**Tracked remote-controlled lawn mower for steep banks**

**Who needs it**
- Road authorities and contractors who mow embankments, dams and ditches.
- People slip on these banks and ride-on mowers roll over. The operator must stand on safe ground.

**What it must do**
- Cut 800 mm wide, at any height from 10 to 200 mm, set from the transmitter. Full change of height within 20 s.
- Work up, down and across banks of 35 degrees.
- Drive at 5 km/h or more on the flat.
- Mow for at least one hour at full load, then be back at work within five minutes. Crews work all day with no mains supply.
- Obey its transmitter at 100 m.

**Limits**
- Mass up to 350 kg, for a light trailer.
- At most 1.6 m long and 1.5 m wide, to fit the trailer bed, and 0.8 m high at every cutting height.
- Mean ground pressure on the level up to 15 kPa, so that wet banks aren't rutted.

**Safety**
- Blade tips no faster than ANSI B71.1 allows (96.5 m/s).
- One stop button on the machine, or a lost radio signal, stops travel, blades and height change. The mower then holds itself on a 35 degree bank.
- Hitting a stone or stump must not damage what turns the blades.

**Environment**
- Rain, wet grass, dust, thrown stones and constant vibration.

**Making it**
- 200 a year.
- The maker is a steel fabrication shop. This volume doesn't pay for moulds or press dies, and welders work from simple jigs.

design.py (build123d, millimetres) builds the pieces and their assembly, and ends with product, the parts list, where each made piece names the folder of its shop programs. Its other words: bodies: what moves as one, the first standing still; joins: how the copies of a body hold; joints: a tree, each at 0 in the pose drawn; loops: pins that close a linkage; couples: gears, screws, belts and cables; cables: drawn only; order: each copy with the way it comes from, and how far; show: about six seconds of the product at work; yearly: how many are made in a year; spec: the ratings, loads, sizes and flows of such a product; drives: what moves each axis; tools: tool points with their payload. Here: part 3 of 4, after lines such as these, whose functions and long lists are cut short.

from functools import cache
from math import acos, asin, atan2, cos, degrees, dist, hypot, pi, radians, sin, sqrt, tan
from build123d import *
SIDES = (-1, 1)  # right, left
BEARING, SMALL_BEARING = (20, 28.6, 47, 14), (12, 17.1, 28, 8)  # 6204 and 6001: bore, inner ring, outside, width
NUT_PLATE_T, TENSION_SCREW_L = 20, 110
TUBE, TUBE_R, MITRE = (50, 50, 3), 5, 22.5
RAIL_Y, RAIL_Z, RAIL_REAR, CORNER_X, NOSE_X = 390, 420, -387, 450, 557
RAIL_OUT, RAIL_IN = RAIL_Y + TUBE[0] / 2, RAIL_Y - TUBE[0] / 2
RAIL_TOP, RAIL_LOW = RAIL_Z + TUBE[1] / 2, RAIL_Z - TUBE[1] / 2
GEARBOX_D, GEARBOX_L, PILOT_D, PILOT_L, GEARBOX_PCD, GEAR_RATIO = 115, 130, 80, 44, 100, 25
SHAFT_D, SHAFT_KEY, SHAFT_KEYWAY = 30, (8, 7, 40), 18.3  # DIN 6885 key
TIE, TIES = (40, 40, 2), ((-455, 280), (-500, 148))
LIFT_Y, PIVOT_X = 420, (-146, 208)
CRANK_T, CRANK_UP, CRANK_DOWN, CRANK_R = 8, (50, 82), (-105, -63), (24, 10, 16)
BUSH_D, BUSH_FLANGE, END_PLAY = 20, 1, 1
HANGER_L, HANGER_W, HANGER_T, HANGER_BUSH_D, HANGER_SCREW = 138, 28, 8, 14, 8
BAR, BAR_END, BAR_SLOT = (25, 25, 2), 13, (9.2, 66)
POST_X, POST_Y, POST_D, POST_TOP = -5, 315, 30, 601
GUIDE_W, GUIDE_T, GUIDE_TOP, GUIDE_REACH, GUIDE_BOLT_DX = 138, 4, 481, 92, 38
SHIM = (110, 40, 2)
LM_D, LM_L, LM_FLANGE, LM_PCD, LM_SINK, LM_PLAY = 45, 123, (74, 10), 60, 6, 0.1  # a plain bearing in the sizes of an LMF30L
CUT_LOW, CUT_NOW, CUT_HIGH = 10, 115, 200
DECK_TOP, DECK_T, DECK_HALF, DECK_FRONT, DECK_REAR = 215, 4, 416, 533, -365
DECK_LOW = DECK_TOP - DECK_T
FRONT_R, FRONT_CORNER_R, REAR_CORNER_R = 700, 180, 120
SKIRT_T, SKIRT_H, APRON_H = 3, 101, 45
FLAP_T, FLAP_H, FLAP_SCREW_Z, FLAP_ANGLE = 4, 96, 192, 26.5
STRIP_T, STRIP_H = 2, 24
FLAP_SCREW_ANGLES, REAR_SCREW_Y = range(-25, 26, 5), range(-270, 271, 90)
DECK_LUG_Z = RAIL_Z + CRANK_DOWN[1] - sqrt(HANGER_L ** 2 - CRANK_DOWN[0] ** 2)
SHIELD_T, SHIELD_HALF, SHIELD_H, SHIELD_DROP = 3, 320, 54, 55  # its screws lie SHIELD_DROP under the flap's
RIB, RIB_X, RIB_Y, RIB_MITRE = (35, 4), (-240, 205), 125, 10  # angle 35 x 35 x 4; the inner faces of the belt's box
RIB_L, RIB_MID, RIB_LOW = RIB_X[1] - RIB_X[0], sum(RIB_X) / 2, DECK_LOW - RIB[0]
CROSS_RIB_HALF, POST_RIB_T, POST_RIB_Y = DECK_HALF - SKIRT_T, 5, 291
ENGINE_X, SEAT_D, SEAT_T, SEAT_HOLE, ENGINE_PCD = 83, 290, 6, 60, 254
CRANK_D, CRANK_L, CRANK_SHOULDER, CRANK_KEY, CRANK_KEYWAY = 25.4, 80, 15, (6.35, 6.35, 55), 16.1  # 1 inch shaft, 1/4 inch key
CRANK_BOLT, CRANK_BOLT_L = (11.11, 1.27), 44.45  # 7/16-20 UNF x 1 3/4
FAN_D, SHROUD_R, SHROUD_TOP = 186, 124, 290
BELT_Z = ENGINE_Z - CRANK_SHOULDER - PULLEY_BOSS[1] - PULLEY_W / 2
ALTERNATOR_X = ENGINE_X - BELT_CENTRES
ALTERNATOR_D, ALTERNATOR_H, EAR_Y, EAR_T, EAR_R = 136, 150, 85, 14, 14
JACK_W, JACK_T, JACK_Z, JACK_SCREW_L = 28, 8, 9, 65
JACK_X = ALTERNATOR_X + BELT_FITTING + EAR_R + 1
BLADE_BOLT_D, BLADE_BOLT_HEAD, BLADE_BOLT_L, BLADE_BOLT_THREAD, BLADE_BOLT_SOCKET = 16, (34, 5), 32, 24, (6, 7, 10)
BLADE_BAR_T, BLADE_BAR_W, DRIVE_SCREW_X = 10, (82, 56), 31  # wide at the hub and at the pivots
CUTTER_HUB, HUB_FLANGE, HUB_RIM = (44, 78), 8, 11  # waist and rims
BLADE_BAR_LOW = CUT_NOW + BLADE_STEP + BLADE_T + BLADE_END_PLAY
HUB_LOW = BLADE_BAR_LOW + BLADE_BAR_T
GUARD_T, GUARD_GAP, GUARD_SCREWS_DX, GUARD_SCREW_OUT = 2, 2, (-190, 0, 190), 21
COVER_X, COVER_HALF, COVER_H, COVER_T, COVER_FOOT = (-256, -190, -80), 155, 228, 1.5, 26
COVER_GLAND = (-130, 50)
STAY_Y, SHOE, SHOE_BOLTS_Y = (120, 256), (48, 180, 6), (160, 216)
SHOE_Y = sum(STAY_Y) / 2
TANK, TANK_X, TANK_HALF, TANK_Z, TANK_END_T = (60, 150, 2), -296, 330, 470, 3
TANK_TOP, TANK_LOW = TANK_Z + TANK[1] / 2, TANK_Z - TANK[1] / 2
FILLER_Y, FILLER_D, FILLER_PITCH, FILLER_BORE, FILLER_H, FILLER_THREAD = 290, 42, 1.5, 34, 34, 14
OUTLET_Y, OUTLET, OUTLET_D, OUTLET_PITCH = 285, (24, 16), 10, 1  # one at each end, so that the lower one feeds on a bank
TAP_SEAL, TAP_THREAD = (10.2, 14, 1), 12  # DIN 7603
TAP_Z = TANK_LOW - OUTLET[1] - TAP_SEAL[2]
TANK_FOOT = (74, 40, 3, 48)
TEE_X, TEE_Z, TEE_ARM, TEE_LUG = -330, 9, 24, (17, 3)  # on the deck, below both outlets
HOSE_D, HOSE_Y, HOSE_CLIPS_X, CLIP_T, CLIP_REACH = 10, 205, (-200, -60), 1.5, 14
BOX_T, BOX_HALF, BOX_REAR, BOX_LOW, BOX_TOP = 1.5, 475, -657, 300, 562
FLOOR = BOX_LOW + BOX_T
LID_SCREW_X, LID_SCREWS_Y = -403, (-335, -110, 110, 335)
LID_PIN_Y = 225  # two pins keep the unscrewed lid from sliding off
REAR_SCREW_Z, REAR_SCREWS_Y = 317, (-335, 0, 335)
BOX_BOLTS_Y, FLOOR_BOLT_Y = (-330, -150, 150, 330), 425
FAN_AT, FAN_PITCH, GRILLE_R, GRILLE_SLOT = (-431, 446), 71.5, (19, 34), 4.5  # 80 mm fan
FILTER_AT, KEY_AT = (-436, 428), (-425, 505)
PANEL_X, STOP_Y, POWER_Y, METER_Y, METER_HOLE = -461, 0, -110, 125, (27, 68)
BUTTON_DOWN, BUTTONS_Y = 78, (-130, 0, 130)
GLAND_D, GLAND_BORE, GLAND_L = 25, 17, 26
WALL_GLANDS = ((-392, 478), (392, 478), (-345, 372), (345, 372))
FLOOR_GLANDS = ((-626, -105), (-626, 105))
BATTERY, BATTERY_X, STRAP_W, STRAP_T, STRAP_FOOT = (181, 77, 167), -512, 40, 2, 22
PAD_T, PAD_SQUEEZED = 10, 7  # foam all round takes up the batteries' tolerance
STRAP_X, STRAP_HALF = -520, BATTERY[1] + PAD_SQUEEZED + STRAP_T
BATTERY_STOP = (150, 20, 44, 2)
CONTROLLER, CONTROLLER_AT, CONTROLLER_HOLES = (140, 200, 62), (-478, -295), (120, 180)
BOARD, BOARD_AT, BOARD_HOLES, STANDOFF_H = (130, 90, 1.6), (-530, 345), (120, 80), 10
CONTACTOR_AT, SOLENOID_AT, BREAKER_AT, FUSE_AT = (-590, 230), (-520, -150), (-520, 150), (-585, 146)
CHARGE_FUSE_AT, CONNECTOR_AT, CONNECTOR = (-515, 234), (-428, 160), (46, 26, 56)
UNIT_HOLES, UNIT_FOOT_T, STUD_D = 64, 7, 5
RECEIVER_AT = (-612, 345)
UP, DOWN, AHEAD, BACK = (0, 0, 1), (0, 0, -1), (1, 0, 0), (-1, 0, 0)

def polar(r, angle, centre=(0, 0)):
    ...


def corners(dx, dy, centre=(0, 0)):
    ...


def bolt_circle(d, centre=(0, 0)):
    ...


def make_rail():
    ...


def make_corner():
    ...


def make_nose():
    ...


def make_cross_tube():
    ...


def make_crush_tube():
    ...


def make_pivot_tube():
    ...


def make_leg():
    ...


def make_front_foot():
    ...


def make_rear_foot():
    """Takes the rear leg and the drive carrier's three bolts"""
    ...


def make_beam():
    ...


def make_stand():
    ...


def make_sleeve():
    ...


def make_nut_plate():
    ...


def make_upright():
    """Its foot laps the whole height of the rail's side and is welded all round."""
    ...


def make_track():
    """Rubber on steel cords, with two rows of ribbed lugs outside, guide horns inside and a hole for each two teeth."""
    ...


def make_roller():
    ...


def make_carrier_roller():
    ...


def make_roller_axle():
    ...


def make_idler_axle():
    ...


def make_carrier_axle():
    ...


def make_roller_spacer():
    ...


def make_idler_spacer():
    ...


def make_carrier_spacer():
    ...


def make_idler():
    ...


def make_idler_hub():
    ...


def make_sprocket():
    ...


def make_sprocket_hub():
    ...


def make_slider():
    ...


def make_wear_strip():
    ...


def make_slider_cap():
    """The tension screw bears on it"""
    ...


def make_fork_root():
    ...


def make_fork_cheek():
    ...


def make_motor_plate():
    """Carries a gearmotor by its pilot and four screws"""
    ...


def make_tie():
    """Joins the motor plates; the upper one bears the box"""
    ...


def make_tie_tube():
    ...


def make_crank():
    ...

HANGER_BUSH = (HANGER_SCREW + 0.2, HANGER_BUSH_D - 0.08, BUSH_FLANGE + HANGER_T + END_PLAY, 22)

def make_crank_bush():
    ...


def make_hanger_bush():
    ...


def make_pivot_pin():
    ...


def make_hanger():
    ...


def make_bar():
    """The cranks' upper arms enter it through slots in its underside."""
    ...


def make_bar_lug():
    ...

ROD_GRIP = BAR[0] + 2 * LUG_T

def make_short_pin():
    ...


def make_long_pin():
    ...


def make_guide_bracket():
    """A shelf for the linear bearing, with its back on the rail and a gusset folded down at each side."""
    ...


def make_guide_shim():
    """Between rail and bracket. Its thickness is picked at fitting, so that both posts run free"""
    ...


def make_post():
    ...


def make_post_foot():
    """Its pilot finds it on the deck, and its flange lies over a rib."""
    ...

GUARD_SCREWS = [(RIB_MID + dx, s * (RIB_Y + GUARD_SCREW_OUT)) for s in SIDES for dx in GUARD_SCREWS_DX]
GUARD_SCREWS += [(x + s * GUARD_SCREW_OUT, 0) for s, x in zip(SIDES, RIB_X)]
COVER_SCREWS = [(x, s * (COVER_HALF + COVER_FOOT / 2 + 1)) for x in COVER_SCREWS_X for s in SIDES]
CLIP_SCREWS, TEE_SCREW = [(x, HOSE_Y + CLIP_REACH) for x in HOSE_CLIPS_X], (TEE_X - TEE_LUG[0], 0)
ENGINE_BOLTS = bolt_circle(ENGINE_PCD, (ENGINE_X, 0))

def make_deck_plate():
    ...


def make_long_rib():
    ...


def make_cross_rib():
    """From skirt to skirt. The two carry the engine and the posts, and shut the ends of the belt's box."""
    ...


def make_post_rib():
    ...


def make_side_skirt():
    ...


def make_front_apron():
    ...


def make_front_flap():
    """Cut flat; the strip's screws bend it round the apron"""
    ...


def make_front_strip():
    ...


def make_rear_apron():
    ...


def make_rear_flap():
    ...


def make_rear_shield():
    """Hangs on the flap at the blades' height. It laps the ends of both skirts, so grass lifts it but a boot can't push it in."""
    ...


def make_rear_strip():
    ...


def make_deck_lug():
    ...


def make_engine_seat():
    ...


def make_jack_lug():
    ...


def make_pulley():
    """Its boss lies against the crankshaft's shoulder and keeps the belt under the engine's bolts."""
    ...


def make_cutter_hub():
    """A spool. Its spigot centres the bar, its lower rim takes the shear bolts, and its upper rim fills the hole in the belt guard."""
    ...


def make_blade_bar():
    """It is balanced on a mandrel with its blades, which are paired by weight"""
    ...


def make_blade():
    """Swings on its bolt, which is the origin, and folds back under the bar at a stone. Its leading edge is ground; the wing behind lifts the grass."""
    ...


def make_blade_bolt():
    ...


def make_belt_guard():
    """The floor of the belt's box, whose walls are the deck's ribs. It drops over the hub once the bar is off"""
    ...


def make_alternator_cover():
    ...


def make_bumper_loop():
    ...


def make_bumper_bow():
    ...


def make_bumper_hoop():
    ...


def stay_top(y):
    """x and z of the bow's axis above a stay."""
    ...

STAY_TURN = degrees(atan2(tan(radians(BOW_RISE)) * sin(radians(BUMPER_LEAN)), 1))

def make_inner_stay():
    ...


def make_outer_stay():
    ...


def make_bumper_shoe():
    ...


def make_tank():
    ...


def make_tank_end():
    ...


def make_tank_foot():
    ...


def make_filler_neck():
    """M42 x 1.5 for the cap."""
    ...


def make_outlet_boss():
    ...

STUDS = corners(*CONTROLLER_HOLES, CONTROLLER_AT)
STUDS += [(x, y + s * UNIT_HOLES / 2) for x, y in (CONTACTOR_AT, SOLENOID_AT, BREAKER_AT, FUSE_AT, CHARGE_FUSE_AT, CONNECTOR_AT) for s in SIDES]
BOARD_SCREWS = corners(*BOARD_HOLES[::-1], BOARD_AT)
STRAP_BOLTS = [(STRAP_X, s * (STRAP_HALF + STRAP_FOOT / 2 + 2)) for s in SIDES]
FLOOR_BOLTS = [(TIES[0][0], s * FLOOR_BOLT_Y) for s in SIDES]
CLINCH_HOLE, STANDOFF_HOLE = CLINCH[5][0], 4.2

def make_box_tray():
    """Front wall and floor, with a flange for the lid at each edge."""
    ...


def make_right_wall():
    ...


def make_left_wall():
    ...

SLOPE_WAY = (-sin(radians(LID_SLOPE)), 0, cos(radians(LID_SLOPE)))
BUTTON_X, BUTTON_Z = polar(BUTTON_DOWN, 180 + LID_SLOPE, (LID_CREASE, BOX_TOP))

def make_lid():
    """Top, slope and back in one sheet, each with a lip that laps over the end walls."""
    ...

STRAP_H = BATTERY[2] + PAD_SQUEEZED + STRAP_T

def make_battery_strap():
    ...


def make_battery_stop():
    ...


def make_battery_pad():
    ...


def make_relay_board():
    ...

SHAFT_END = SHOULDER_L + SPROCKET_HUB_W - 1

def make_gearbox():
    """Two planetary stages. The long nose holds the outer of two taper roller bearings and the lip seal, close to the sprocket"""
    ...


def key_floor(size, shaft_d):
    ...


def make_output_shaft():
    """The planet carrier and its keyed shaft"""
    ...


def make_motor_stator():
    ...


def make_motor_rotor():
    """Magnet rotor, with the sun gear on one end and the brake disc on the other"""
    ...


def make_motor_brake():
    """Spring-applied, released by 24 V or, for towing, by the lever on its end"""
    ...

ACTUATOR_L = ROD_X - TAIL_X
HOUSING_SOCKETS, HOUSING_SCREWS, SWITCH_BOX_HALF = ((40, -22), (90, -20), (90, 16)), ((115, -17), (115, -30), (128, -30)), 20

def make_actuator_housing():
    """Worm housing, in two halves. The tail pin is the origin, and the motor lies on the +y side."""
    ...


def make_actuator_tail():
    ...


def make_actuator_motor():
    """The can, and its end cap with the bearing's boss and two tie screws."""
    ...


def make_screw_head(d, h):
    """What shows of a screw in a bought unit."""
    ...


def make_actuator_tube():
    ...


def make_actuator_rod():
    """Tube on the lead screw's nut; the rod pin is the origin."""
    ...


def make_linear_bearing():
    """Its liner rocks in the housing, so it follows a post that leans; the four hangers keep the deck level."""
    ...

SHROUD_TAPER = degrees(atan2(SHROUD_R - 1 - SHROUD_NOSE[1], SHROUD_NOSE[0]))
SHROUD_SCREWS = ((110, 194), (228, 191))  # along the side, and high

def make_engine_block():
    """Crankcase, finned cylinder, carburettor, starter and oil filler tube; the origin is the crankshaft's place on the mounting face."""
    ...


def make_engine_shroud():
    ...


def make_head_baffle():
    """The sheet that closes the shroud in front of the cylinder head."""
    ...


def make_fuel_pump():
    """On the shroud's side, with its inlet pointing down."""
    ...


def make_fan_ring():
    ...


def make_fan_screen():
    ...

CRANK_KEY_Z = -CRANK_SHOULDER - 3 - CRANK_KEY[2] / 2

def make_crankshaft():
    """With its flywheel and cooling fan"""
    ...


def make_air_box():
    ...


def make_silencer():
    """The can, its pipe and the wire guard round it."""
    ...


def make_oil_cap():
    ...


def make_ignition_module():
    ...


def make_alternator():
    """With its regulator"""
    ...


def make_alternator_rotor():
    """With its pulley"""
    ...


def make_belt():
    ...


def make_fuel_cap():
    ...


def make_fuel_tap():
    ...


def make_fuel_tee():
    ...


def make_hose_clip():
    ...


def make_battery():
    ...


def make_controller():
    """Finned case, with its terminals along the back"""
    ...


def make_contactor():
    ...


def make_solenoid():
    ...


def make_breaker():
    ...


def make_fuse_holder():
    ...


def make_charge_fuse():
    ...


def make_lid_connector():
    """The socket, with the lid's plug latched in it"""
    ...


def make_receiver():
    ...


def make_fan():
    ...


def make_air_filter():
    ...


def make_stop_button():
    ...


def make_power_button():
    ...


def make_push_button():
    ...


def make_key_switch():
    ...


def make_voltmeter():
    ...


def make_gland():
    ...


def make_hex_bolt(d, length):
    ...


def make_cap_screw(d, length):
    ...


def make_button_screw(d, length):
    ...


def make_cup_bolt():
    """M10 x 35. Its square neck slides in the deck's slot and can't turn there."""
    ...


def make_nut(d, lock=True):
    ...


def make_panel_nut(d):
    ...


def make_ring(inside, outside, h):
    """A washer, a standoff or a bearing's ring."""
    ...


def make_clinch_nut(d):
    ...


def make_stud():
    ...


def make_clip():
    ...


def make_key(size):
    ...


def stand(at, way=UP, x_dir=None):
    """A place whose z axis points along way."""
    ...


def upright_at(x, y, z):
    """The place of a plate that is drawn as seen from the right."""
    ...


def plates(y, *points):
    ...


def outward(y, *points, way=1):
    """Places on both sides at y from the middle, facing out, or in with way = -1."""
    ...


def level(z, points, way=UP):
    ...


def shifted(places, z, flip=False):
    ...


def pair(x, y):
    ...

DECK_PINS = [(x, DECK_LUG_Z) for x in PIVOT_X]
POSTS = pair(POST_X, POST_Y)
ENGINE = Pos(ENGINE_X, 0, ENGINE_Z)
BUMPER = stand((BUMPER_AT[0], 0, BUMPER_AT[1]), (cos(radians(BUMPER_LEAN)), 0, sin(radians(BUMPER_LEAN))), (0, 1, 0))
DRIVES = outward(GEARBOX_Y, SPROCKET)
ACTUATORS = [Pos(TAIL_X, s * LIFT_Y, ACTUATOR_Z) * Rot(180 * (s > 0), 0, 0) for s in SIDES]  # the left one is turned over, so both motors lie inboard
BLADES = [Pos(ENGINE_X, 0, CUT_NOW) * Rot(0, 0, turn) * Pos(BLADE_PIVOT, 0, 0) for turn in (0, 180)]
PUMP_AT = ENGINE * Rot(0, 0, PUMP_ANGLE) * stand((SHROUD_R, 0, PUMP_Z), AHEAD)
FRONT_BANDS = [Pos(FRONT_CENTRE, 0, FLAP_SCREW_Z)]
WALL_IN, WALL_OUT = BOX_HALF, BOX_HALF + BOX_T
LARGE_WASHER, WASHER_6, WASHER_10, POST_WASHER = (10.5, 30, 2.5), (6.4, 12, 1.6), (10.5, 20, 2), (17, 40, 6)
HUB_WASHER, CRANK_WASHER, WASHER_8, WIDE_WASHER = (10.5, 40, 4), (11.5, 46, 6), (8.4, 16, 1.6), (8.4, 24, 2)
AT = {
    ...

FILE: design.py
    "Actuator screw": [p * stand((x, -SWITCH_BOX_HALF, z), (0, -1, 0)) for p in ACTUATORS for x, z in HOUSING_SCREWS],
    "Actuator rod": [p * Pos(ACTUATOR_L, 0, 0) for p in ACTUATORS],
    "Guide bracket": [Pos(x, y, GUIDE_TOP) * Rot(0, 0, 180 * (y < 0)) for x, y in POSTS],
    "Guide shim": outward(RAIL_IN, (POST_X, RAIL_Z), way=-1),
    "Guide bolt": outward(RAIL_OUT, *[(POST_X + s * GUIDE_BOLT_DX, RAIL_Z) for s in SIDES]),
    "Linear bearing": level(GUIDE_TOP, POSTS),
    "Bearing screw": level(GUIDE_TOP + LM_FLANGE[1] - LM_SINK, [p for post in POSTS for p in bolt_circle(LM_PCD, post)]),

    "Post": level(DECK_TOP, POSTS),
    "Post bolt": level(DECK_LOW, POSTS, DOWN),
    "Post washer": level(POST_TOP, POSTS),
    "Side skirt": [Pos(0, 0, DECK_LOW - SKIRT_H / 2) * Rot(180 * (s < 0), 0, 0) for s in SIDES],
    "Rear apron": [stand((DECK_REAR, 0, FLAP_SCREW_Z), AHEAD)],
    "Flap screw": [FRONT_BANDS[0] * Rot(0, 0, a) * stand((FRONT_R + FLAP_T + STRIP_T, 0, 0), AHEAD) for a in FLAP_SCREW_ANGLES]
    + [stand((DECK_REAR - FLAP_T - t, y, FLAP_SCREW_Z - drop), BACK) for t, drop in ((STRIP_T, 0), (SHIELD_T, SHIELD_DROP)) for y in REAR_SCREW_Y],
    "Rear strip": [stand((x, 0, FLAP_SCREW_Z - drop), AHEAD) for x, drop in ((DECK_REAR - FLAP_T - STRIP_T, 0), (DECK_REAR, SHIELD_DROP))],
    "Cross rib": [Pos(x, 0, RIB_LOW) * Rot(0, 0, -90 * s) for s, x in zip(SIDES, RIB_X)],
    "Long rib": [Pos(RIB_MID, s * RIB_Y, RIB_LOW) * Rot(0, 0, 180 * (s < 0)) for s in SIDES],
    "Post rib": level(RIB_LOW + RIB[0] / 2, pair(RIB_MID, POST_RIB_Y)),
    "Deck lug": plates(LIFT_Y, *DECK_PINS),
    "Jack lug": [stand((JACK_X, s * EAR_Y, DECK_TOP + JACK_Z), AHEAD) for s in SIDES],
    "Jack screw": [stand((ALTERNATOR_X + EAR_R + JACK_SCREW_L, s * EAR_Y, DECK_TOP + JACK_Z), AHEAD) for s in SIDES],
    "Engine bolt": level(DECK_LOW, ENGINE_BOLTS, DOWN),
    "Shroud screw": [ENGINE * Pos(0, s * (SHROUD_R - 1), 0) * Rot(0, 0, -s * SHROUD_TAPER) * stand((x, 0, z), (0, s, 0)) for s in SIDES for x, z in SHROUD_SCREWS],
    "Alternator bolt": level(DECK_LOW, pair(ALTERNATOR_X, EAR_Y), DOWN),
    "Alternator washer": level(DECK_TOP + EAR_T, pair(ALTERNATOR_X, EAR_Y)),
    "Guard screw": level(RIB_LOW - GUARD_T, GUARD_SCREWS, DOWN),
    "Cover screw": level(DECK_TOP + COVER_T, COVER_SCREWS),
    "Cover gland": outward(COVER_HALF, (COVER_GLAND[0], DECK_TOP + COVER_GLAND[1])),
    "Hose clip": level(DECK_TOP, [(x, HOSE_Y) for x in HOSE_CLIPS_X]),
    "Hose screw": level(DECK_TOP + CLIP_T, CLIP_SCREWS) + level(DECK_TOP + TEE_LUG[1], [TEE_SCREW]),
    "Deck nut": level(DECK_LOW, [*COVER_SCREWS, *CLIP_SCREWS, TEE_SCREW], DOWN),
    "Guard nut": level(RIB_LOW + RIB[1], GUARD_SCREWS),
    "Drive screw": level(BLADE_BAR_LOW, [(ENGINE_X + s * DRIVE_SCREW_X, 0) for s in SIDES], DOWN),
    "Crank washer": level(BLADE_BAR_LOW, [(ENGINE_X, 0)], DOWN),
    "Blade": BLADES,
    "Blade bolt": [p * stand((0, 0, BLADE_BAR_LOW - CUT_NOW), DOWN) for p in BLADES],

    "Bumper loop": [BUMPER * Rot(0, 180, 0), BUMPER],
    "Inner stay": [Pos(stay_top(STAY_Y[0])[0], s * STAY_Y[0], RAIL_TOP + SHOE[2]) * Rot(0, 0, s * STAY_TURN + 180 * (s < 0)) for s in SIDES],
    "Outer stay": [Pos(stay_top(STAY_Y[1])[0], s * STAY_Y[1], RAIL_TOP + SHOE[2]) * Rot(0, 0, s * STAY_TURN + 180 * (s < 0)) for s in SIDES],
    "Bumper shoe": level(RAIL_TOP, pair(NOSE_X, SHOE_Y)),
    "Bumper bolt": level(RAIL_LOW, [(NOSE_X, s * y) for s in SIDES for y in SHOE_BOLTS_Y], DOWN),

    "Tank end": outward(TANK_HALF, (TANK_X, TANK_Z)),
    "Tank foot": [Pos(TANK_X, s * (TANK_HALF + TANK_END_T), RAIL_TOP) * Rot(0, 0, 180 * (s < 0)) for s in SIDES],
    "Tank washer": level(RAIL_TOP + TANK_FOOT[2], pair(TANK_X, RAIL_Y)),
    "Outlet boss": level(TANK_LOW, pair(TANK_X, OUTLET_Y), DOWN),
    "Tap seal": level(TAP_Z, pair(TANK_X, OUTLET_Y)),
    "Fuel tap": [stand((TANK_X, s * OUTLET_Y, TAP_Z), DOWN, (0, -s, 0)) for s in SIDES],

    "Box bolt": [stand((RAIL_REAR + TUBE[0], y, RAIL_Z), AHEAD) for y in BOX_BOLTS_Y],
    "Floor washer": level(FLOOR, FLOOR_BOLTS),
    "Clinch nut": level(BOX_TOP - 2 * BOX_T, [(LID_SCREW_X, y) for y in LID_SCREWS_Y], DOWN)
    + [stand((BOX_REAR + 2 * BOX_T, y, REAR_SCREW_Z), AHEAD) for y in REAR_SCREWS_Y],
    "Gland": [stand((RAIL_REAR, y, z), AHEAD) for y, z in WALL_GLANDS] + level(BOX_LOW, FLOOR_GLANDS, DOWN),
    "Battery stop": [Pos(BATTERY_X, 0, FLOOR) * Rot(0, 0, 90 * s) * Pos(0, BATTERY[0] / 2 + PAD_SQUEEZED, 0) for s in SIDES],
    "Battery pad": [stand((BATTERY_X - s * (BATTERY[0] / 2 + PAD_SQUEEZED), 0, FLOOR + BATTERY_STOP[2] - STRAP_W / 2), (s, 0, 0), UP) for s in SIDES]
    + outward(STRAP_HALF - STRAP_T, (STRAP_X, FLOOR + BATTERY[2] / 2), way=-1) + level(FLOOR + STRAP_H - STRAP_T, [(STRAP_X, 0)], DOWN),
    "Battery": level(FLOOR, pair(BATTERY_X, BATTERY[1] / 2)),
    "Strap bolt": level(FLOOR + STRAP_T, STRAP_BOLTS),
    "Stud": level(BOX_LOW, STUDS),
    "Standoff": level(BOX_LOW, BOARD_SCREWS),
    "Fan screw": [stand((x, -WALL_OUT, z), (0, -1, 0)) for x, z in corners(FAN_PITCH, FAN_PITCH, FAN_AT)]
    + [stand((x, WALL_IN, z), (0, -1, 0)) for x, z in corners(FAN_PITCH, FAN_PITCH, FILTER_AT)],
    "Lid pin": level(BOX_TOP, pair(LID_SCREW_X, LID_PIN_Y), DOWN),
    "Stop button": level(BOX_TOP, [(PANEL_X, STOP_Y)]),
    "Power button": level(BOX_TOP, [(PANEL_X, POWER_Y)]),
    "Key switch": [stand((KEY_AT[0], WALL_OUT, KEY_AT[1]), (0, 1, 0))],
    "Push button": [stand((BUTTON_X, y, BUTTON_Z), SLOPE_WAY) for y in BUTTONS_Y],
}


def facing(piece, way):
    """The places of a piece that face outward (1) or inward (-1)."""
    return [p for p in AT[piece] if way * p.z_axis.direction.Y * p.position.Y > 0]


AT.update({
    "Roller screw": shifted(facing("Roller washer", 1), LARGE_WASHER[2]),
    "Roller nut": shifted(facing("Roller washer", -1), LARGE_WASHER[2]),
    "Carrier screw": shifted(facing("Carrier washer", 1), WASHER_6[2]),
    "Carrier axle nut": shifted(facing("Carrier washer", -1), WASHER_6[2]),
    "Idler screw": shifted(facing("Idler washer", 1), LARGE_WASHER[2]),
    "Idler nut": shifted(facing("Idler washer", -1), LARGE_WASHER[2]),
    "Sprocket screw": shifted(AT["Sprocket washer"], HUB_WASHER[2]),
    "Pivot pin": AT["Crank bush"],
    "Pivot tube": shifted(AT["Crank bush"], -TUBE[0]),
    "Crush tube": shifted(AT["Guide bolt"] + AT["Box bolt"] + AT["Bumper bolt"], -TUBE[0]) + shifted(AT["Tank washer"], -TANK_FOOT[2] - TUBE[1]),
    "Tie tube": shifted(AT["Floor washer"], -BOX_T - TIE[1]),
    "Post foot": AT["Post"],
    "Sprocket hub": AT["Sprocket"],
    "Idler hub": AT["Idler"],
    "Idler axle": AT["Idler"],
    "Carrier axle": AT["Carrier roller"],
    **{f"{kind} outer ring": AT[f"{kind} inner ring"] for kind in ("Roller", "Idler", "Carrier")},
    **dict.fromkeys(("Gearbox", "Output shaft", "Motor stator", "Motor rotor", "Motor brake"), DRIVES),
    **dict.fromkeys(("Actuator housing", "Actuator tail", "Actuator tube"), ACTUATORS),
    **{f"{kind} spacer": shifted(AT[f"{kind} inner ring"], bearing[3])
       for kind, bearing in (("Roller", BEARING), ("Idler", BEARING), ("Carrier", SMALL_BEARING))},
    "Hanger washer": shifted(AT["Hanger bush"], HANGER_BUSH[2]),
    "Hanger screw": shifted(AT["Hanger bush"], HANGER_BUSH[2] + WIDE_WASHER[2]),
    "Clip": shifted(AT["Short pin"], -BAR[0] - END_PLAY - 1) + shifted(AT["Long pin"], -ROD_GRIP - END_PLAY - 1),
    "Guide nut": shifted(AT["Guide bolt"], -TUBE[0] - SHIM[2] - GUIDE_T, True),
    "Bearing nut": shifted(AT["Bearing screw"], LM_SINK - LM_FLANGE[1] - GUIDE_T, True),
    "Flap nut": shifted(AT["Flap screw"], -STRIP_T - FLAP_T - SKIRT_T, True),
    "Cover gland nut": shifted(AT["Cover gland"], -COVER_T, True),
    "Jack nut": shifted(AT["Jack lug"], JACK_T),
    "Post screw": shifted(AT["Post washer"], POST_WASHER[2]),
    "Alternator nut": shifted(AT["Alternator washer"], WASHER_10[2]),
    "Crank bolt": shifted(AT["Crank washer"], CRANK_WASHER[2]),
    "Drive nut": shifted(AT["Drive screw"], -BLADE_BAR_T - HUB_FLANGE, True),
    "Blade nut": shifted(AT["Blade bolt"], -BLADE_BAR_T, True),
    "Bumper washer": shifted(AT["Bumper bolt"], -SHOE[2] - TUBE[1], True),
    "Bumper nut": shifted(AT["Bumper bolt"], -SHOE[2] - TUBE[1] - WASHER_8[2], True),
    "Tank bolt": shifted(AT["Tank washer"], WASHER_8[2]),
    "Tank nut": shifted(AT["Tank washer"], -TANK_FOOT[2] - TUBE[1], True),
    "Box washer": shifted(AT["Box bolt"], -TUBE[0] - BOX_T, True),
    "Box nut": shifted(AT["Box bolt"], -TUBE[0] - BOX_T - WIDE_WASHER[2], True),
    "Floor bolt": shifted(AT["Floor washer"], WIDE_WASHER[2]),
    "Floor nut": shifted(AT["Floor washer"], -BOX_T - TIE[1], True),
    "Stud nut": shifted(AT["Stud"], BOX_T + UNIT_FOOT_T),
    "Lid screw": shifted(AT["Clinch nut"], -2 * BOX_T, True),
    "Strap nut": shifted(AT["Strap bolt"], -STRAP_T - BOX_T, True),
    "Board screw": shifted(AT["Standoff"], STANDOFF_H + BOARD[2]),
    "Switch nut": shifted(AT["Stop button"] + AT["Power button"] + AT["Key switch"], -BOX_T, True),
    "Gland nut": shifted(AT["Gland"], -BOX_T, True),
    "Button nut": shifted(AT["Push button"], -BOX_T, True),
})


def copies(part, places):
    return [place * part for place in places]


if __name__ == "__main__":
    inner_ring, outer_ring = make_ring(*BEARING[:2], BEARING[3]), make_ring(BEARING[1] + 0.1, *BEARING[2:])

    small_inner, small_outer = make_ring(*SMALL_BEARING[:2], SMALL_BEARING[3]), make_ring(SMALL_BEARING[1] + 0.1, *SMALL_BEARING[2:])
    assembly = Compound(children=[
        *copies(make_rail(), AT["Rail"]),  # Rail
        *copies(make_corner(), AT["Corner"]),  # Corner
        *copies(make_nose(), AT["Nose"]),  # Nose
        *copies(make_cross_tube(), AT["Cross tube"]),  # Cross tube
        *copies(make_leg(), AT["Leg"]),  # Leg
        *copies(make_crush_tube(), AT["Crush tube"]),  # Crush tube
        *copies(make_pivot_tube(), AT["Pivot tube"]),  # Pivot tube
        *copies(make_front_foot(), AT["Front foot"]),  # Front foot
        *copies(make_rear_foot(), AT["Rear foot"]),  # Rear foot
        *copies(make_beam(), AT["Beam"]),  # Beam
        *copies(make_stand(), AT["Stand"]),  # Stand
        *copies(make_sleeve(), AT["Sleeve"]),  # Sleeve
        *copies(make_nut_plate(), AT["Nut plate"]),  # Nut plate
        *copies(make_upright(), AT["Upright"]),  # Upright

        *copies(make_track(), AT["Track"]),  # Track
        *copies(make_roller(), AT["Roller"]),  # Roller
        *copies(make_roller_axle(), AT["Roller axle"]),  # Roller axle
        *copies(inner_ring, AT["Roller inner ring"]),  # Roller inner ring
        *copies(outer_ring, AT["Roller outer ring"]),  # Roller outer ring
        *copies(make_roller_spacer(), AT["Roller spacer"]),  # Roller spacer
        *copies(make_ring(*LARGE_WASHER), AT["Roller washer"]),  # Roller washer
        *copies(make_cap_screw(10, 150), AT["Roller screw"]),  # Roller screw
        *copies(make_nut(10), AT["Roller nut"]),  # Roller nut
        *copies(make_carrier_roller(), AT["Carrier roller"]),  # Carrier roller
        *copies(make_carrier_axle(), AT["Carrier axle"]),  # Carrier axle
        *copies(small_inner, AT["Carrier inner ring"]),  # Carrier inner ring
        *copies(small_outer, AT["Carrier outer ring"]),  # Carrier outer ring
        *copies(make_carrier_spacer(), AT["Carrier spacer"]),  # Carrier spacer
        *copies(make_ring(*WASHER_6), AT["Carrier washer"]),  # Carrier washer
        *copies(make_cap_screw(6, 90), AT["Carrier screw"]),  # Carrier screw
        *copies(make_nut(6), AT["Carrier axle nut"]),  # Carrier axle nut
        *copies(make_idler(), AT["Idler"]),  # Idler
        *copies(make_idler_hub(), AT["Idler hub"]),  # Idler hub
        *copies(make_idler_axle(), AT["Idler axle"]),  # Idler axle
        *copies(inner_ring, AT["Idler inner ring"]),  # Idler inner ring
        *copies(outer_ring, AT["Idler outer ring"]),  # Idler outer ring
        *copies(make_idler_spacer(), AT["Idler spacer"]),  # Idler spacer
        *copies(make_ring(*LARGE_WASHER), AT["Idler washer"]),  # Idler washer
        *copies(make_cap_screw(10, 100), AT["Idler screw"]),  # Idler screw
        *copies(make_nut(10), AT["Idler nut"]),  # Idler nut
        *copies(make_slider(), AT["Slider"]),  # Slider
        *copies(make_wear_strip(), AT["Wear strip"]),  # Wear strip
        *copies(make_slider_cap(), AT["Slider cap"]),  # Slider cap
        *copies(make_fork_root(), AT["Fork root"]),  # Fork root
        *copies(make_fork_cheek(), AT["Fork cheek"]),  # Fork cheek
        *copies(make_hex_bolt(16, TENSION_SCREW_L), AT["Tension screw"]),  # Tension screw
        *copies(make_nut(16, False), AT["Tension nut"]),  # Tension nut

        *copies(make_motor_plate(), AT["Motor plate"]),  # Motor plate
        *copies(make_tie(), AT["Tie"]),  # Tie
        *copies(make_tie_tube(), AT["Tie tube"]),  # Tie tube
        *copies(make_hex_bolt(12, 30), AT["Carrier bolt"]),  # Carrier bolt
        *copies(make_nut(12), AT["Carrier nut"]),  # Carrier nut
        *copies(make_gearbox(), AT["Gearbox"]),  # Gearbox
        *copies(make_output_shaft(), AT["Output shaft"]),  # Output shaft
        *copies(make_motor_stator(), AT["Motor stator"]),  # Motor stator
        *copies(make_motor_rotor(), AT["Motor rotor"]),  # Motor rotor
        *copies(make_motor_brake(), AT["Motor brake"]),  # Motor brake
        *copies(make_cap_screw(10, 25), AT["Gearbox screw"]),  # Gearbox screw
        *copies(make_key(SHAFT_KEY), AT["Sprocket key"]),  # Sprocket key
        *copies(make_sprocket(), AT["Sprocket"]),  # Sprocket
        *copies(make_sprocket_hub(), AT["Sprocket hub"]),  # Sprocket hub
        *copies(make_ring(*HUB_WASHER), AT["Sprocket washer"]),  # Sprocket washer
        *copies(make_cap_screw(10, 25), AT["Sprocket screw"]),  # Sprocket screw

        *copies(make_crank(), AT["Crank"]),  # Crank
        *copies(make_crank_bush(), AT["Crank bush"]),  # Crank bush
        *copies(make_pivot_pin(), AT["Pivot pin"]),  # Pivot pin
        *copies(make_nut(12), AT["Pivot nut"]),  # Pivot nut
        *copies(make_hanger(), AT["Hanger"]),  # Hanger
        *copies(make_hanger_bush(), AT["Hanger bush"]),  # Hanger bush
        *copies(make_ring(*WIDE_WASHER), AT["Hanger washer"]),  # Hanger washer
        *copies(make_button_screw(HANGER_SCREW, 20), AT["Hanger screw"]),  # Hanger screw
        *copies(make_bar(), AT["Bar"]),  # Bar
        *copies(make_bar_lug(), AT["Bar lug"]),  # Bar lug
        *copies(make_short_pin(), AT["Short pin"]),  # Short pin
        *copies(make_long_pin(), AT["Long pin"]),  # Long pin
        *copies(make_clip(), AT["Clip"]),  # Clip
        *copies(make_actuator_housing(), AT["Actuator housing"]),  # Actuator housing
        *copies(make_actuator_tail(), AT["Actuator tail"]),  # Actuator tail
        *copies(make_actuator_motor(), AT["Actuator motor"]),  # Actuator motor
        *copies(make_screw_head(7, 2), AT["Actuator screw"]),  # Actuator screw
        *copies(make_actuator_tube(), AT["Actuator tube"]),  # Actuator tube
        *copies(make_actuator_rod(), AT["Actuator rod"]),  # Actuator rod
        *copies(make_guide_bracket(), AT["Guide bracket"]),  # Guide bracket
        *copies(make_guide_shim(), AT["Guide shim"]),  # Guide shim
        *copies(make_button_screw(8, 70), AT["Guide bolt"]),  # Guide bolt
        *copies(make_nut(8), AT["Guide nut"]),  # Guide nut
        *copies(make_linear_bearing(), AT["Linear bearing"]),  # Linear bearing
        *copies(make_cap_screw(6, 16), AT["Bearing screw"]),  # Bearing screw
        *copies(make_nut(6), AT["Bearing nut"]),  # Bearing nut

        Pos(0, 0, DECK_LOW) * make_deck_plate(),  # Deck plate-1
        *copies(make_side_skirt(), AT["Side skirt"]),  # Side skirt
        *copies(make_cross_rib(), AT["Cross rib"]),  # Cross rib
        *copies(make_long_rib(), AT["Long rib"]),  # Long rib
        *copies(make_post_rib(), AT["Post rib"]),  # Post rib
        *copies(make_front_apron(), FRONT_BANDS),  # Front apron
        *copies(make_front_flap(), FRONT_BANDS),  # Front flap
        *copies(make_front_strip(), FRONT_BANDS),  # Front strip
        *copies(make_rear_apron(), AT["Rear apron"]),  # Rear apron
        *copies(make_rear_flap(), shifted(AT["Rear apron"], -FLAP_T)),  # Rear flap
        *copies(make_rear_strip(), AT["Rear strip"]),  # Rear strip
        stand((DECK_REAR - FLAP_T - SHIELD_T, 0, FLAP_SCREW_Z - SHIELD_DROP), AHEAD) * make_rear_shield(),  # Rear shield-1
        *copies(make_button_screw(6, 20), AT["Flap screw"]),  # Flap screw
        *copies(make_nut(6), AT["Flap nut"]),  # Flap nut
        *copies(make_clinch_nut(6), AT["Deck nut"]),  # Deck nut
        *copies(make_clinch_nut(6), AT["Guard nut"]),  # Guard nut
        *copies(make_deck_lug(), AT["Deck lug"]),  # Deck lug
        *copies(make_post_foot(), AT["Post foot"]),  # Post foot
        *copies(make_post(), AT["Post"]),  # Post
        *copies(make_hex_bolt(16, 30), AT["Post bolt"]),  # Post bolt
        *copies(make_ring(*POST_WASHER), AT["Post washer"]),  # Post washer
        *copies(make_cap_screw(16, 30), AT["Post screw"]),  # Post screw
        Pos(ENGINE_X, 0, DECK_TOP) * make_engine_seat(),  # Engine seat-1
        *copies(make_jack_lug(), AT["Jack lug"]),  # Jack lug
        *copies(make_hex_bolt(8, JACK_SCREW_L), AT["Jack screw"]),  # Jack screw
        *copies(make_nut(8, False), AT["Jack nut"]),  # Jack nut
        ENGINE * make_engine_block(),  # Engine block-1
        ENGINE * make_engine_shroud(),  # Engine shroud-1
        *copies(make_screw_head(12, 5), AT["Shroud screw"]),  # Shroud screw
        ENGINE * make_head_baffle(),  # Head baffle-1
        PUMP_AT * make_fuel_pump(),  # Fuel pump-1
        ENGINE * Pos(0, 0, SHROUD_TOP) * make_fan_ring(),  # Fan ring-1
        ENGINE * Pos(0, 0, SHROUD_TOP + 1) * make_fan_screen(),  # Fan screen-1
        ENGINE * make_air_box(),  # Air box-1
        ENGINE * make_silencer(),  # Silencer-1
        ENGINE * Pos(-61, -138, 232) * make_oil_cap(),  # Oil cap-1
        ENGINE * make_ignition_module(),  # Ignition module-1
        ENGINE * make_crankshaft(),  # Crankshaft-1
        *copies(make_hex_bolt(10, 30), AT["Engine bolt"]),  # Engine bolt
        Pos(ALTERNATOR_X, 0, DECK_TOP) * make_alternator(),  # Alternator-1
        Pos(ALTERNATOR_X, 0, DECK_TOP) * make_alternator_rotor(),  # Alternator rotor-1
        *copies(make_cup_bolt(), AT["Alternator bolt"]),  # Alternator bolt
        *copies(make_ring(*WASHER_10), AT["Alternator washer"]),  # Alternator washer
        *copies(make_nut(10), AT["Alternator nut"]),  # Alternator nut
        Pos(0, 0, DECK_TOP) * make_alternator_cover(),  # Alternator cover-1
        *copies(make_button_screw(6, 12), AT["Cover screw"]),  # Cover screw
        *copies(make_gland(), AT["Cover gland"]),  # Cover gland
        *copies(make_panel_nut(GLAND_D), AT["Cover gland nut"]),  # Cover gland nut
        ENGINE * stand((key_floor(CRANK_KEY, CRANK_D), 0, CRANK_KEY_Z), AHEAD, UP) * make_key(CRANK_KEY),  # Crank key-1
        Pos(ENGINE_X, 0, BELT_Z) * make_pulley(),  # Pulley-1
        Pos(ENGINE_X, 0, BELT_Z) * make_belt(),  # Belt-1
        Pos(0, 0, RIB_LOW - GUARD_T) * make_belt_guard(),  # Belt guard-1
        *copies(make_button_screw(6, 12), AT["Guard screw"]),  # Guard screw
        Pos(ENGINE_X, 0, HUB_LOW) * make_cutter_hub(),  # Cutter hub-1
        Pos(ENGINE_X, 0, BLADE_BAR_LOW) * make_blade_bar(),  # Blade bar-1
        *copies(make_hex_bolt(6, 30), AT["Drive screw"]),  # Drive screw
        *copies(make_nut(6), AT["Drive nut"]),  # Drive nut
        *copies(make_ring(*CRANK_WASHER), AT["Crank washer"]),  # Crank washer
        *copies(make_hex_bolt(CRANK_BOLT[0], CRANK_BOLT_L), AT["Crank bolt"]),  # Crank bolt
        *copies(make_blade(), AT["Blade"]),  # Blade
        *copies(make_blade_bolt(), AT["Blade bolt"]),  # Blade bolt
        *copies(make_nut(BLADE_BOLT_D), AT["Blade nut"]),  # Blade nut

        *copies(make_bumper_loop(), AT["Bumper loop"]),  # Bumper loop
        BUMPER * make_bumper_bow(),  # Bumper bow-1
        BUMPER * make_bumper_hoop(),  # Bumper hoop-1
        *copies(make_inner_stay(), AT["Inner stay"]),  # Inner stay
        *copies(make_outer_stay(), AT["Outer stay"]),  # Outer stay
        *copies(make_bumper_shoe(), AT["Bumper shoe"]),  # Bumper shoe
        *copies(make_hex_bolt(8, 70), AT["Bumper bolt"]),  # Bumper bolt
        *copies(make_ring(*WASHER_8), AT["Bumper washer"]),  # Bumper washer
        *copies(make_nut(8), AT["Bumper nut"]),  # Bumper nut

        Pos(TANK_X, 0, TANK_Z) * Rot(0, 0, 90) * make_tank(),  # Tank-1
        *copies(make_tank_end(), AT["Tank end"]),  # Tank end
        *copies(make_tank_foot(), AT["Tank foot"]),  # Tank foot
        Pos(TANK_X, FILLER_Y, TANK_TOP) * make_filler_neck(),  # Filler neck-1
        Pos(TANK_X, FILLER_Y, TANK_TOP + FILLER_H) * make_fuel_cap(),  # Fuel cap-1
        *copies(make_outlet_boss(), AT["Outlet boss"]),  # Outlet boss
        *copies(make_ring(*TAP_SEAL), AT["Tap seal"]),  # Tap seal
        *copies(make_fuel_tap(), AT["Fuel tap"]),  # Fuel tap
        Pos(TEE_X, 0, DECK_TOP) * make_fuel_tee(),  # Fuel tee-1
        *copies(make_hose_clip(), AT["Hose clip"]),  # Hose clip
        *copies(make_button_screw(6, 12), AT["Hose screw"]),  # Hose screw
        *copies(make_hex_bolt(8, 65), AT["Tank bolt"]),  # Tank bolt
        *copies(make_ring(*WASHER_8), AT["Tank washer"]),  # Tank washer
        *copies(make_nut(8), AT["Tank nut"]),  # Tank nut

        make_box_tray(),  # Box tray-1
        upright_at(0, -BOX_HALF - BOX_T / 2, 0) * make_right_wall(),  # Right wall-1
        upright_at(0, BOX_HALF + BOX_T / 2, 0) * make_left_wall(),  # Left wall-1
        make_lid(),  # Lid-1
        *copies(make_stud(), AT["Lid pin"]),  # Lid pin
        *copies(make_clinch_nut(5), AT["Clinch nut"]),  # Clinch nut
        *copies(make_button_screw(5, 10), AT["Lid screw"]),  # Lid screw
        *copies(make_hex_bolt(8, 65), AT["Box bolt"]),  # Box bolt
        *copies(make_ring(*WIDE_WASHER), AT["Box washer"]),  # Box washer
        *copies(make_nut(8), AT["Box nut"]),  # Box nut
        *copies(make_hex_bolt(8, 55), AT["Floor bolt"]),  # Floor bolt
        *copies(make_ring(*WIDE_WASHER), AT["Floor washer"]),  # Floor washer
        *copies(make_nut(8), AT["Floor nut"]),  # Floor nut
        *copies(make_gland(), AT["Gland"]),  # Gland
        *copies(make_panel_nut(GLAND_D), AT["Gland nut"]),  # Gland nut
        *copies(make_battery_stop(), AT["Battery stop"]),  # Battery stop
        *copies(make_battery(), AT["Battery"]),  # Battery
        *copies(make_battery_pad(), AT["Battery pad"]),  # Battery pad
        stand((STRAP_X, 0, FLOOR), AHEAD) * make_battery_strap(),  # Battery strap-1
        *copies(make_button_screw(5, 10), AT["Strap bolt"]),  # Strap bolt
        *copies(make_clinch_nut(5), AT["Strap nut"]),  # Strap nut
        Pos(*CONTROLLER_AT, FLOOR) * make_controller(),  # Controller-1
        Pos(*CONTACTOR_AT, FLOOR) * make_contactor(),  # Contactor-1
        Pos(*SOLENOID_AT, FLOOR) * make_solenoid(),  # Starter solenoid-1
        Pos(*BREAKER_AT, FLOOR) * make_breaker(),  # Breaker-1
        Pos(*FUSE_AT, FLOOR) * make_fuse_holder(),  # Fuse holder-1
        Pos(*CHARGE_FUSE_AT, FLOOR) * make_charge_fuse(),  # Charge fuse-1
        Pos(*CONNECTOR_AT, FLOOR) * make_lid_connector(),  # Lid connector-1
        *copies(make_stud(), AT["Stud"]),  # Stud
        *copies(make_nut(STUD_D), AT["Stud nut"]),  # Stud nut
        Pos(*RECEIVER_AT, FLOOR) * make_receiver(),  # Receiver-1
        *copies(make_ring(3, STANDOFF_HOLE, STANDOFF_H), AT["Standoff"]),  # Standoff
        Pos(*BOARD_AT, BOX_LOW + STANDOFF_H) * Rot(0, 0, -90) * make_relay_board(),  # Relay board-1
        *copies(make_button_screw(3, 6), AT["Board screw"]),  # Board screw
        stand((FAN_AT[0], -WALL_IN, FAN_AT[1]), (0, 1, 0)) * make_fan(),  # Fan-1
        stand((FILTER_AT[0], WALL_OUT, FILTER_AT[1]), (0, 1, 0)) * make_air_filter(),  # Air filter-1
        *copies(make_button_screw(4, 10), AT["Fan screw"]),  # Fan screw
        *copies(make_stop_button(), AT["Stop button"]),  # Stop button
        *copies(make_power_button(), AT["Power button"]),  # Power button
        *copies(make_key_switch(), AT["Key switch"]),  # Key switch
        *copies(make_push_button(), AT["Push button"]),  # Push button
        *copies(make_panel_nut(22), AT["Switch nut"]),  # Switch nut
        *copies(make_panel_nut(19), AT["Button nut"]),  # Button nut
        Pos(PANEL_X, METER_Y, BOX_TOP) * make_voltmeter(),  # Voltmeter-1
    ])


YELLOW, BLACK, ZINC, BLACKENED = "#e8a510 paint", "black paint", "zinc steel", "blackened steel"
S235, S355, DC01, C45 = "mild steel S235", "structural steel S355", "steel DC01", "steel C45"
GEARMOTOR = ("brushless planetary gearbox motor 24 V 1.5 kW at 3000 rpm (3750 rpm at light load), 25:1, Hall sensors, "
             "12 N m spring brake with hand release, taper roller bearings for 7 kN at the shaft's middle")
ACTUATOR = "linear actuator 24 V 3 A, 3000 N, 120 mm stroke, self-locking lead screw, end switches set to 116 mm, IP65"
PETROL = "vertical-shaft petrol engine (four-stroke motor) 452 cc 16 hp, governed to 2200 rpm, 24 V electric start, pulse fuel pump, 1 inch keyed shaft"
GENERATOR = "alternator 28 V 90 A 2500 W at 5000 rpm, with regulator and 90 mm SPA pulley"


def made(material, finish, *names):
    return {name: {"folder": name.lower().replace(" ", "_"), "material": material, "finish": finish} for name in names}


def standard(size, *names, finish=ZINC):
    return {name: {"bought": size, "finish": finish} for name in names}


def unit(size, finish, material, grams, *threads):
    return {"bought": size, "finish": finish, "material": material, "grams": grams, **({"threads": list(threads)} if threads else {})}


def thread(d, pitch, at, depth, male=False):
    """A thread along z from the point at; depth is signed."""
    return {"male": male, "d": d, "pitch": pitch, "from": list(at), "to": [at[0], at[1], at[2] + depth]}


PIECES = {
    **made(S235, YELLOW, "Rail", "Corner", "Nose", "Cross tube", "Leg", "Front foot", "Rear foot", "Beam", "Stand", "Sleeve", "Nut plate", "Crush tube",
           "Pivot tube"),
    **made(S355, YELLOW, "Upright"),
    **made(DC01, YELLOW, "Box tray", "Right wall", "Left wall", "Lid", "Alternator cover", "Battery stop"),
    **made(S235, BLACK, "Idler", "Idler hub", "Slider", "Slider cap", "Fork cheek", "Motor plate", "Tie", "Tie tube", "Sprocket hub", "Crank", "Hanger", "Bar",
           "Bar lug", "Guide bracket", "Deck plate", "Side skirt", "Front apron", "Rear apron", "Front strip", "Rear strip", "Deck lug", "Post foot",
           "Engine seat", "Jack lug", "Belt guard", "Bumper loop", "Bumper bow", "Bumper hoop", "Inner stay", "Outer stay", "Bumper shoe", "Tank", "Tank end",
           "Tank foot", "Filler neck", "Outlet boss", "Battery strap", "Cross rib", "Long rib", "Post rib", "Rear shield"),
    **made(DC01, "steel", "Wear strip"),
    **made(S355, BLACK, "Sprocket", "Fork root", "Blade bar"),
    **made("galvanised steel DX51D", ZINC, "Guide shim"),
    **made(C45, ZINC, "Roller axle", "Idler axle", "Carrier axle", "Pivot pin", "Short pin", "Long pin", "Cutter hub"),
    **made(S235, ZINC, "Roller spacer", "Idler spacer", "Carrier spacer"),
    **made("aluminium 6061-T6", "aluminium", "Pulley"),
    **made("hardened shaft steel", "chrome", "Post"),
    **made("wear steel 450 HB", BLACK, "Blade"),
    **made("alloy steel 42CrMo4", BLACKENED, "Blade bolt"),
    **made("phosphor bronze", "bronze", "Crank bush", "Hanger bush"),
    **made("PA6", "black plastic", "Roller"),
    **made("PA6", "#d8d2a8 plastic", "Carrier roller"),
    **made("rubber NBR", "black rubber", "Front flap", "Rear flap"),
    **made("foam", "black rubber", "Battery pad"),
    **made("FR4", "green plastic", "Relay board"),

    "Track": unit("rubber track 180 x 72 x 40, steel cords, steel-studded lugs", "black rubber", "rubber", 19800),
    "Gearbox": unit(GEARMOTOR, "dark grey paint", "steel", 5300, *[thread(10, 1.5, (*at, 0), -20) for at in bolt_circle(GEARBOX_PCD)]),
    "Output shaft": unit(GEARMOTOR, "steel", "steel", 1900, thread(10, 1.5, (0, 0, SHAFT_END), -28)),
    "Motor stator": unit(GEARMOTOR, BLACK, "aluminium", 4600),
    "Motor rotor": unit(GEARMOTOR, "steel", "steel", 1900),
    "Motor brake": unit(GEARMOTOR, BLACK, "steel", 1300),
    "Actuator housing": unit(ACTUATOR, "#2a2b2e paint", "aluminium", 550),
    "Actuator tail": unit(ACTUATOR, "aluminium", "aluminium", 90),
    "Actuator motor": unit(ACTUATOR, "#77797b paint", "steel", 750),
    "Actuator screw": unit(ACTUATOR, ZINC, "steel", 0.5),
    "Actuator tube": unit(ACTUATOR, "aluminium", "aluminium", 480),
    "Actuator rod": unit(ACTUATOR, "aluminium", "stainless steel", 330),
    "Linear bearing": unit("flanged self-aligning plain linear bearing 30 x 45 x 123, PTFE-lined bronze, with wipers", "steel", "steel", 900),
    **{f"{kind} {ring} ring": unit("sealed ball bearing 6204-2RS", "steel", "steel", grams)
       for kind in ("Roller", "Idler") for ring, grams in (("inner", 36), ("outer", 70))},
    **{f"Carrier {ring} ring": unit("sealed ball bearing 6001-2RS", "steel", "steel", grams) for ring, grams in (("inner", 7), ("outer", 15))},
    "Engine block": unit(PETROL, "#6f7274 paint", "aluminium", 17500, *[thread(10, 1.5, (*at, 0), 26) for at in bolt_circle(ENGINE_PCD)]),
    "Engine shroud": unit(PETROL, "#2b2c30 plastic", "PP", 1100),
    "Shroud screw": unit(PETROL, ZINC, "steel", 4),
    "Head baffle": unit(PETROL, ZINC, "steel", 140),
    "Fuel pump": unit(PETROL, "aluminium", "aluminium", 90),
    "Fan ring": unit(PETROL, "#d0282c plastic", "PP", 60),
    "Fan screen": unit(PETROL, "#3a3b3f plastic", "PP", 60),
    "Air box": unit(PETROL, "#2b2c30 plastic", "PP", 600),
    "Silencer": unit(PETROL, "#303034 paint", "steel", 2200),
    "Oil cap": unit(PETROL, "#f0d020 plastic", "PA6", 40),
    "Ignition module": unit(PETROL, "aluminium", "aluminium", 120),
    "Crankshaft": unit(PETROL, BLACKENED, "steel", 9000, thread(*CRANK_BOLT, (0, 0, -CRANK_L), 36)),
    "Alternator": unit(GENERATOR, "aluminium", "aluminium", 3600),
    "Alternator rotor": unit(GENERATOR, "steel", "steel", 2600),
    "Belt": unit("cogged wedge belt XPA 950, 13 x 10", "black rubber", "rubber", 105),
    "Fuel cap": unit("lockable fuel cap M42 x 1.5, its vent shut by a roll-over float valve", "#1f8fc8 paint", "aluminium", 120,
                     thread(FILLER_D, FILLER_PITCH, (0, 0, 0), -12)),
    "Fuel tap": unit("fuel tap M10 x 1 with strainer, 8 mm barb", "brass", "brass", 60, thread(OUTLET_D, OUTLET_PITCH, (0, 0, 0), -TAP_THREAD, True)),
    "Fuel tee": unit("fuel hose tee with fixing lug, 8 mm barbs", "brass", "brass", 45),
    "Hose clip": unit("rubber-lined P-clip 10 mm", ZINC, "steel", 6),
    "Tap seal": unit("copper sealing ring DIN 7603 A 10 x 14 x 1", "copper", "copper", 0.6),
    "Battery": unit("sealed lead-acid battery 12 V 20 Ah", "black plastic", "ABS", 6000),
    "Controller": unit("dual brushless motor controller 24 V, 2 x 80 A (160 A peak), battery current limited to 70 A, RC pulse inputs, brake outputs",
                       "aluminium", "aluminium", 1900),
    "Contactor": unit("DC contactor 24 V coil, 250 A", "black plastic", "PA6", 430),
    "Starter solenoid": unit("starter solenoid 24 V 150 A", "brass", "steel", 220),
    "Breaker": unit("DC circuit breaker (resettable fuse) 150 A 48 V", "black plastic", "PA6", 130),
    "Fuse holder": unit("blade fuse holder with 20 A fuse", "black plastic", "PA6", 30),
    "Charge fuse": unit("bolt-down fuse holder with 100 A fuse", "black plastic", "PA6", 80),
    "Lid connector": unit("keyed 16-way connector, 23 A a pole: socket on a foot, and latching plug", "#6f7274 plastic", "PA6", 70),
    "Receiver": unit("2.4 GHz radio receiver, 10 channels, 5 V, fail-safe, with antenna lead", "black plastic", "ABS", 20),
    "Fan": unit("fan 80 x 25, 24 V 2 W, tapped corners", "black plastic", "PBT", 90, *[thread(4, 0.7, (*at, 0), 25) for at in corners(FAN_PITCH, FAN_PITCH)]),
    "Air filter": unit("80 mm fan filter guard with inserts", "black plastic", "ABS", 30,
                       *[thread(4, 0.7, (*at, 0), 9) for at in corners(FAN_PITCH, FAN_PITCH)]),
    "Stop button": unit("emergency stop switch 22 mm, mushroom, latching, 2 NC, 10 A", "#d0202a plastic", "PC", 60, thread(22, 1, (0, 0, 0), -14, True)),
    "Power button": unit("latching push switch 22 mm, 24 V 20 A", "#6f7274 paint", "stainless steel", 40, thread(22, 1, (0, 0, 0), -14, True)),
    "Key switch": unit("rotary ignition switch 22 mm, 24 V 10 A", "black plastic", "PA6", 50, thread(22, 1, (0, 0, 0), -14, True)),
    "Push button": unit("momentary push switch 19 mm, 24 V 3 A", "stainless steel", "stainless steel", 25, thread(19, 1, (0, 0, 0), -14, True)),
    "Switch nut": unit("panel nut M22 x 1", ZINC, "brass", 6, thread(22, 1, (0, 0, 0), 4)),
    "Button nut": unit("panel nut M19 x 1", ZINC, "brass", 5, thread(19, 1, (0, 0, 0), 4)),
    "Voltmeter": unit("snap-in panel voltmeter 24 V", "#3c4046 plastic", "ABS", 35),
    **dict.fromkeys(("Gland", "Cover gland"), unit("cable gland M25 x 1.5, IP68, with an insert for its one or two cables", "black plastic", "PA6", 16,
                                                   thread(GLAND_D, 1.5, (0, 0, 0), -9, True))),
    **dict.fromkeys(("Gland nut", "Cover gland nut"), unit("gland locknut M25 x 1.5", "black plastic", "PA6", 3, thread(GLAND_D, 1.5, (0, 0, 0), 4))),
    "Alternator bolt": unit("cup square bolt ISO 8678 M10 x 35", ZINC, "steel", 32, thread(10, 1.5, (0, 0, -DECK_T), DECK_T - 35, True)),
    "Sprocket key": unit("parallel key DIN 6885 A 8 x 7 x 40", "steel", "steel", 17),
    "Crank key": unit("parallel key 1/4 x 1/4 inch, 55 long", "steel", "steel", 17),
    "Crank bolt": unit("blade bolt 7/16-20 UNF x 1 3/4 inch, grade 8", ZINC, "steel", 45, thread(*CRANK_BOLT, (0, 0, 0), -CRANK_BOLT_L, True)),
    "Crank washer": unit("blade washer 11.5 x 46 x 6", ZINC, "steel", 73),
    "Roller washer": unit("washer DIN 9021 M10", ZINC, "steel", 12),
    "Idler washer": unit("washer DIN 9021 M10", ZINC, "steel", 12),
    "Sprocket washer": unit("shaft end washer 10.5 x 40 x 4", BLACKENED, "steel", 37),
    "Post washer": unit("washer DIN 7349 M16", ZINC, "steel", 48),
    **{f"{kind} washer": unit("washer DIN 9021 M8", BLACKENED if kind == "Hanger" else ZINC, "steel", 6) for kind in ("Hanger", "Box", "Floor")},

    # Every screw that has no lock nut is set with threadlocker
    **standard("ISO4762 M10x150", "Roller screw"),
    **standard("ISO4762 M10x100", "Idler screw"),
    **standard("ISO4762 M10x25", "Gearbox screw", "Sprocket screw"),
    **standard("ISO4762 M6x90", "Carrier screw"),
    **standard("ISO4762 M6x16", "Bearing screw"),
    **standard("ISO4762 M16x30", "Post screw"),
    **standard("ISO4017 M16x110", "Tension screw", finish=BLACKENED),
    **standard("ISO4017 M16x30", "Post bolt"),
    **standard("ISO4017 M12x30", "Carrier bolt"),  # class 10.9, on bare faces
    **standard("ISO4017 M10x30", "Engine bolt"),
    **standard("ISO4017 M8x70", "Bumper bolt"),
    **standard("ISO4017 M8x65", "Tank bolt", "Box bolt", "Jack screw"),
    **standard("ISO4017 M8x55", "Floor bolt"),
    **standard("ISO4017 M6x30", "Drive screw"),  # class 5.6: the pair shears, and the bar slips, at 630 N m; the crankshaft yields at 900
    **standard("ISO7380 M8x70", "Guide bolt", finish=BLACKENED),
    **standard("ISO7380 M8x20", "Hanger screw", finish=BLACKENED),
    **standard("ISO7380 M6x20", "Flap screw"),
    **standard("ISO7380 M6x12", "Cover screw", "Guard screw", "Hose screw"),
    **standard("ISO7380 M5x10", "Lid screw", "Strap bolt"),
    **standard("ISO7380 M4x10", "Fan screw"),
    **standard("ISO7045 M3x6", "Board screw"),
    **standard("ISO4032 M16", "Tension nut", finish=BLACKENED),
    **standard("ISO4032 M8", "Jack nut"),
    **standard("ISO7040 M16", "Blade nut"),
    **standard("ISO7040 M12", "Carrier nut", "Pivot nut"),
    **standard("ISO7040 M10", "Alternator nut", "Roller nut", "Idler nut"),
    **standard("ISO7040 M8", "Guide nut", "Bumper nut", "Tank nut", "Box nut", "Floor nut"),
    **standard("ISO7040 M6", "Bearing nut", "Flap nut", "Carrier axle nut", "Drive nut"),
    **standard("ISO7040 M5", "Stud nut"),
    **standard("ISO7089 M10", "Alternator washer"),
    **standard("ISO7089 M8", "Bumper washer", "Tank washer"),
    **standard("ISO7089 M6", "Carrier washer"),
    **standard("DIN6799 8", "Clip"),
    **standard("CLINCH M6", "Deck nut", "Guard nut"),
    **standard("STUD M5x16", "Stud"),
    **standard("STUD M5x16", "Lid pin", finish=YELLOW),  # pressed in flush, and coated with the lid
    **standard("CLINCH M5", "Clinch nut", "Strap nut"),
    **standard("STANDOFF M3x10", "Standoff"),
}


def names(piece, *numbers):
    """The names of a piece's copies, all of them if no numbers are given."""
    return [f"{piece}-{n}" for n in numbers or range(1, len(AT.get(piece, [0])) + 1)]


def every(*pieces):
    return [name for piece in pieces for name in names(piece)]


def on_side(s, *pieces):
    """The copies on the right (-1) or the left (1)."""
    return [name for piece in pieces for name, place in zip(names(piece), AT[piece]) if s * place.position.Y > 0]


def on_axis(s, point, *pieces):
    """The copies on one side that stand on the cross axis through point (x, z)."""
    return [name for piece in pieces for name, place in zip(names(piece), AT[piece])
            if s * place.position.Y > 0 and dist((place.position.X, place.position.Z), point) < 1]


def join(how, one, others):
    return [[one, other, how] for other in others]


def put(copies_, way=UP, travel=100):
    return {"put": copies_, "from": list(way), "travel": travel}


def fit(piece, travel=40, only=None):
    """Steps that bring in a screw, nut or washer along its own axis, one step for each direction."""
    ways = {}
    for name, place in zip(names(piece), AT[piece]):
        if only is None or name in only:
            ways.setdefault(tuple(round(v, 4) + 0 for v in place.z_axis.direction), []).append(name)
    return [put(group, way, travel) for way, group in ways.items()]


def group(name, *steps):
    return {"group": name, "steps": list(steps)}


def first(*copies_):
    return {"put": list(copies_)}


def hinge(name, on, moves, s, y, point, **more):
    return {"name": name, "type": "hinge", "on": on, "moves": moves, "at": [point[0], s * y, point[1]], "axis": [0, 1, 0], **more}


def deck_rise(turn):
    """How far the deck rises when the cranks turn forward by so many degrees."""
    x, z = polar(hypot(*CRANK_DOWN), degrees(atan2(CRANK_DOWN[1], CRANK_DOWN[0])) - turn)
    return RAIL_Z + z - sqrt(HANGER_L ** 2 - x ** 2) - DECK_LUG_Z


def crank_turn(rise):
    low, high = -55, 32
    while high - low > 1e-6:
        low, high = (low, (low + high) / 2) if deck_rise((low + high) / 2) > rise else ((low + high) / 2, high)
    return low


def stroke(turn):
    x, z = polar(hypot(*CRANK_UP), degrees(atan2(CRANK_UP[1], CRANK_UP[0])) - turn)
    return hypot(ACTUATOR_L + x - CRANK_UP[0], z - CRANK_UP[1]) - ACTUATOR_L


DECK_RANGE = [CUT_LOW - CUT_NOW, CUT_HIGH - CUT_NOW]
CRANK_RANGE = [crank_turn(rise) for rise in DECK_RANGE]
STROKE = [round(stroke(turn), 2) for turn in CRANK_RANGE]

ENGINE_PARTS = every("Engine block", "Engine shroud", "Shroud screw", "Head baffle", "Fuel pump", "Fan ring", "Fan screen", "Air box", "Silencer", "Oil cap",
                     "Ignition module")
bodies = {
    "frame": ["Rail-1"],
    "deck": ENGINE_PARTS + every(
        "Deck plate", "Side skirt", "Front apron", "Front flap", "Front strip", "Rear apron", "Rear flap", "Rear strip", "Flap screw", "Deck lug", "Post foot",
        "Post", "Post bolt", "Post washer", "Post screw", "Engine seat", "Jack lug", "Jack screw", "Engine bolt", "Alternator", "Alternator bolt",
        "Alternator washer", "Alternator nut", "Alternator cover", "Cover screw", "Belt", "Belt guard", "Guard screw", "Flap nut", "Deck nut", "Jack nut",
        "Cross rib", "Long rib", "Post rib", "Guard nut", "Rear shield", "Cover gland", "Cover gland nut", "Fuel tee", "Hose clip", "Hose screw")
    + [name for s in SIDES for pin in DECK_PINS for name in on_axis(s, pin, "Hanger bush", "Hanger washer", "Hanger screw")],
    "cutter": every("Crankshaft", "Crank key", "Pulley", "Cutter hub", "Blade bar", "Drive screw", "Drive nut", "Crank washer", "Crank bolt", "Blade bolt",
                    "Blade nut"),
    "first blade": ["Blade-1"],
    "second blade": ["Blade-2"],
    "alternator rotor": every("Alternator rotor"),
}
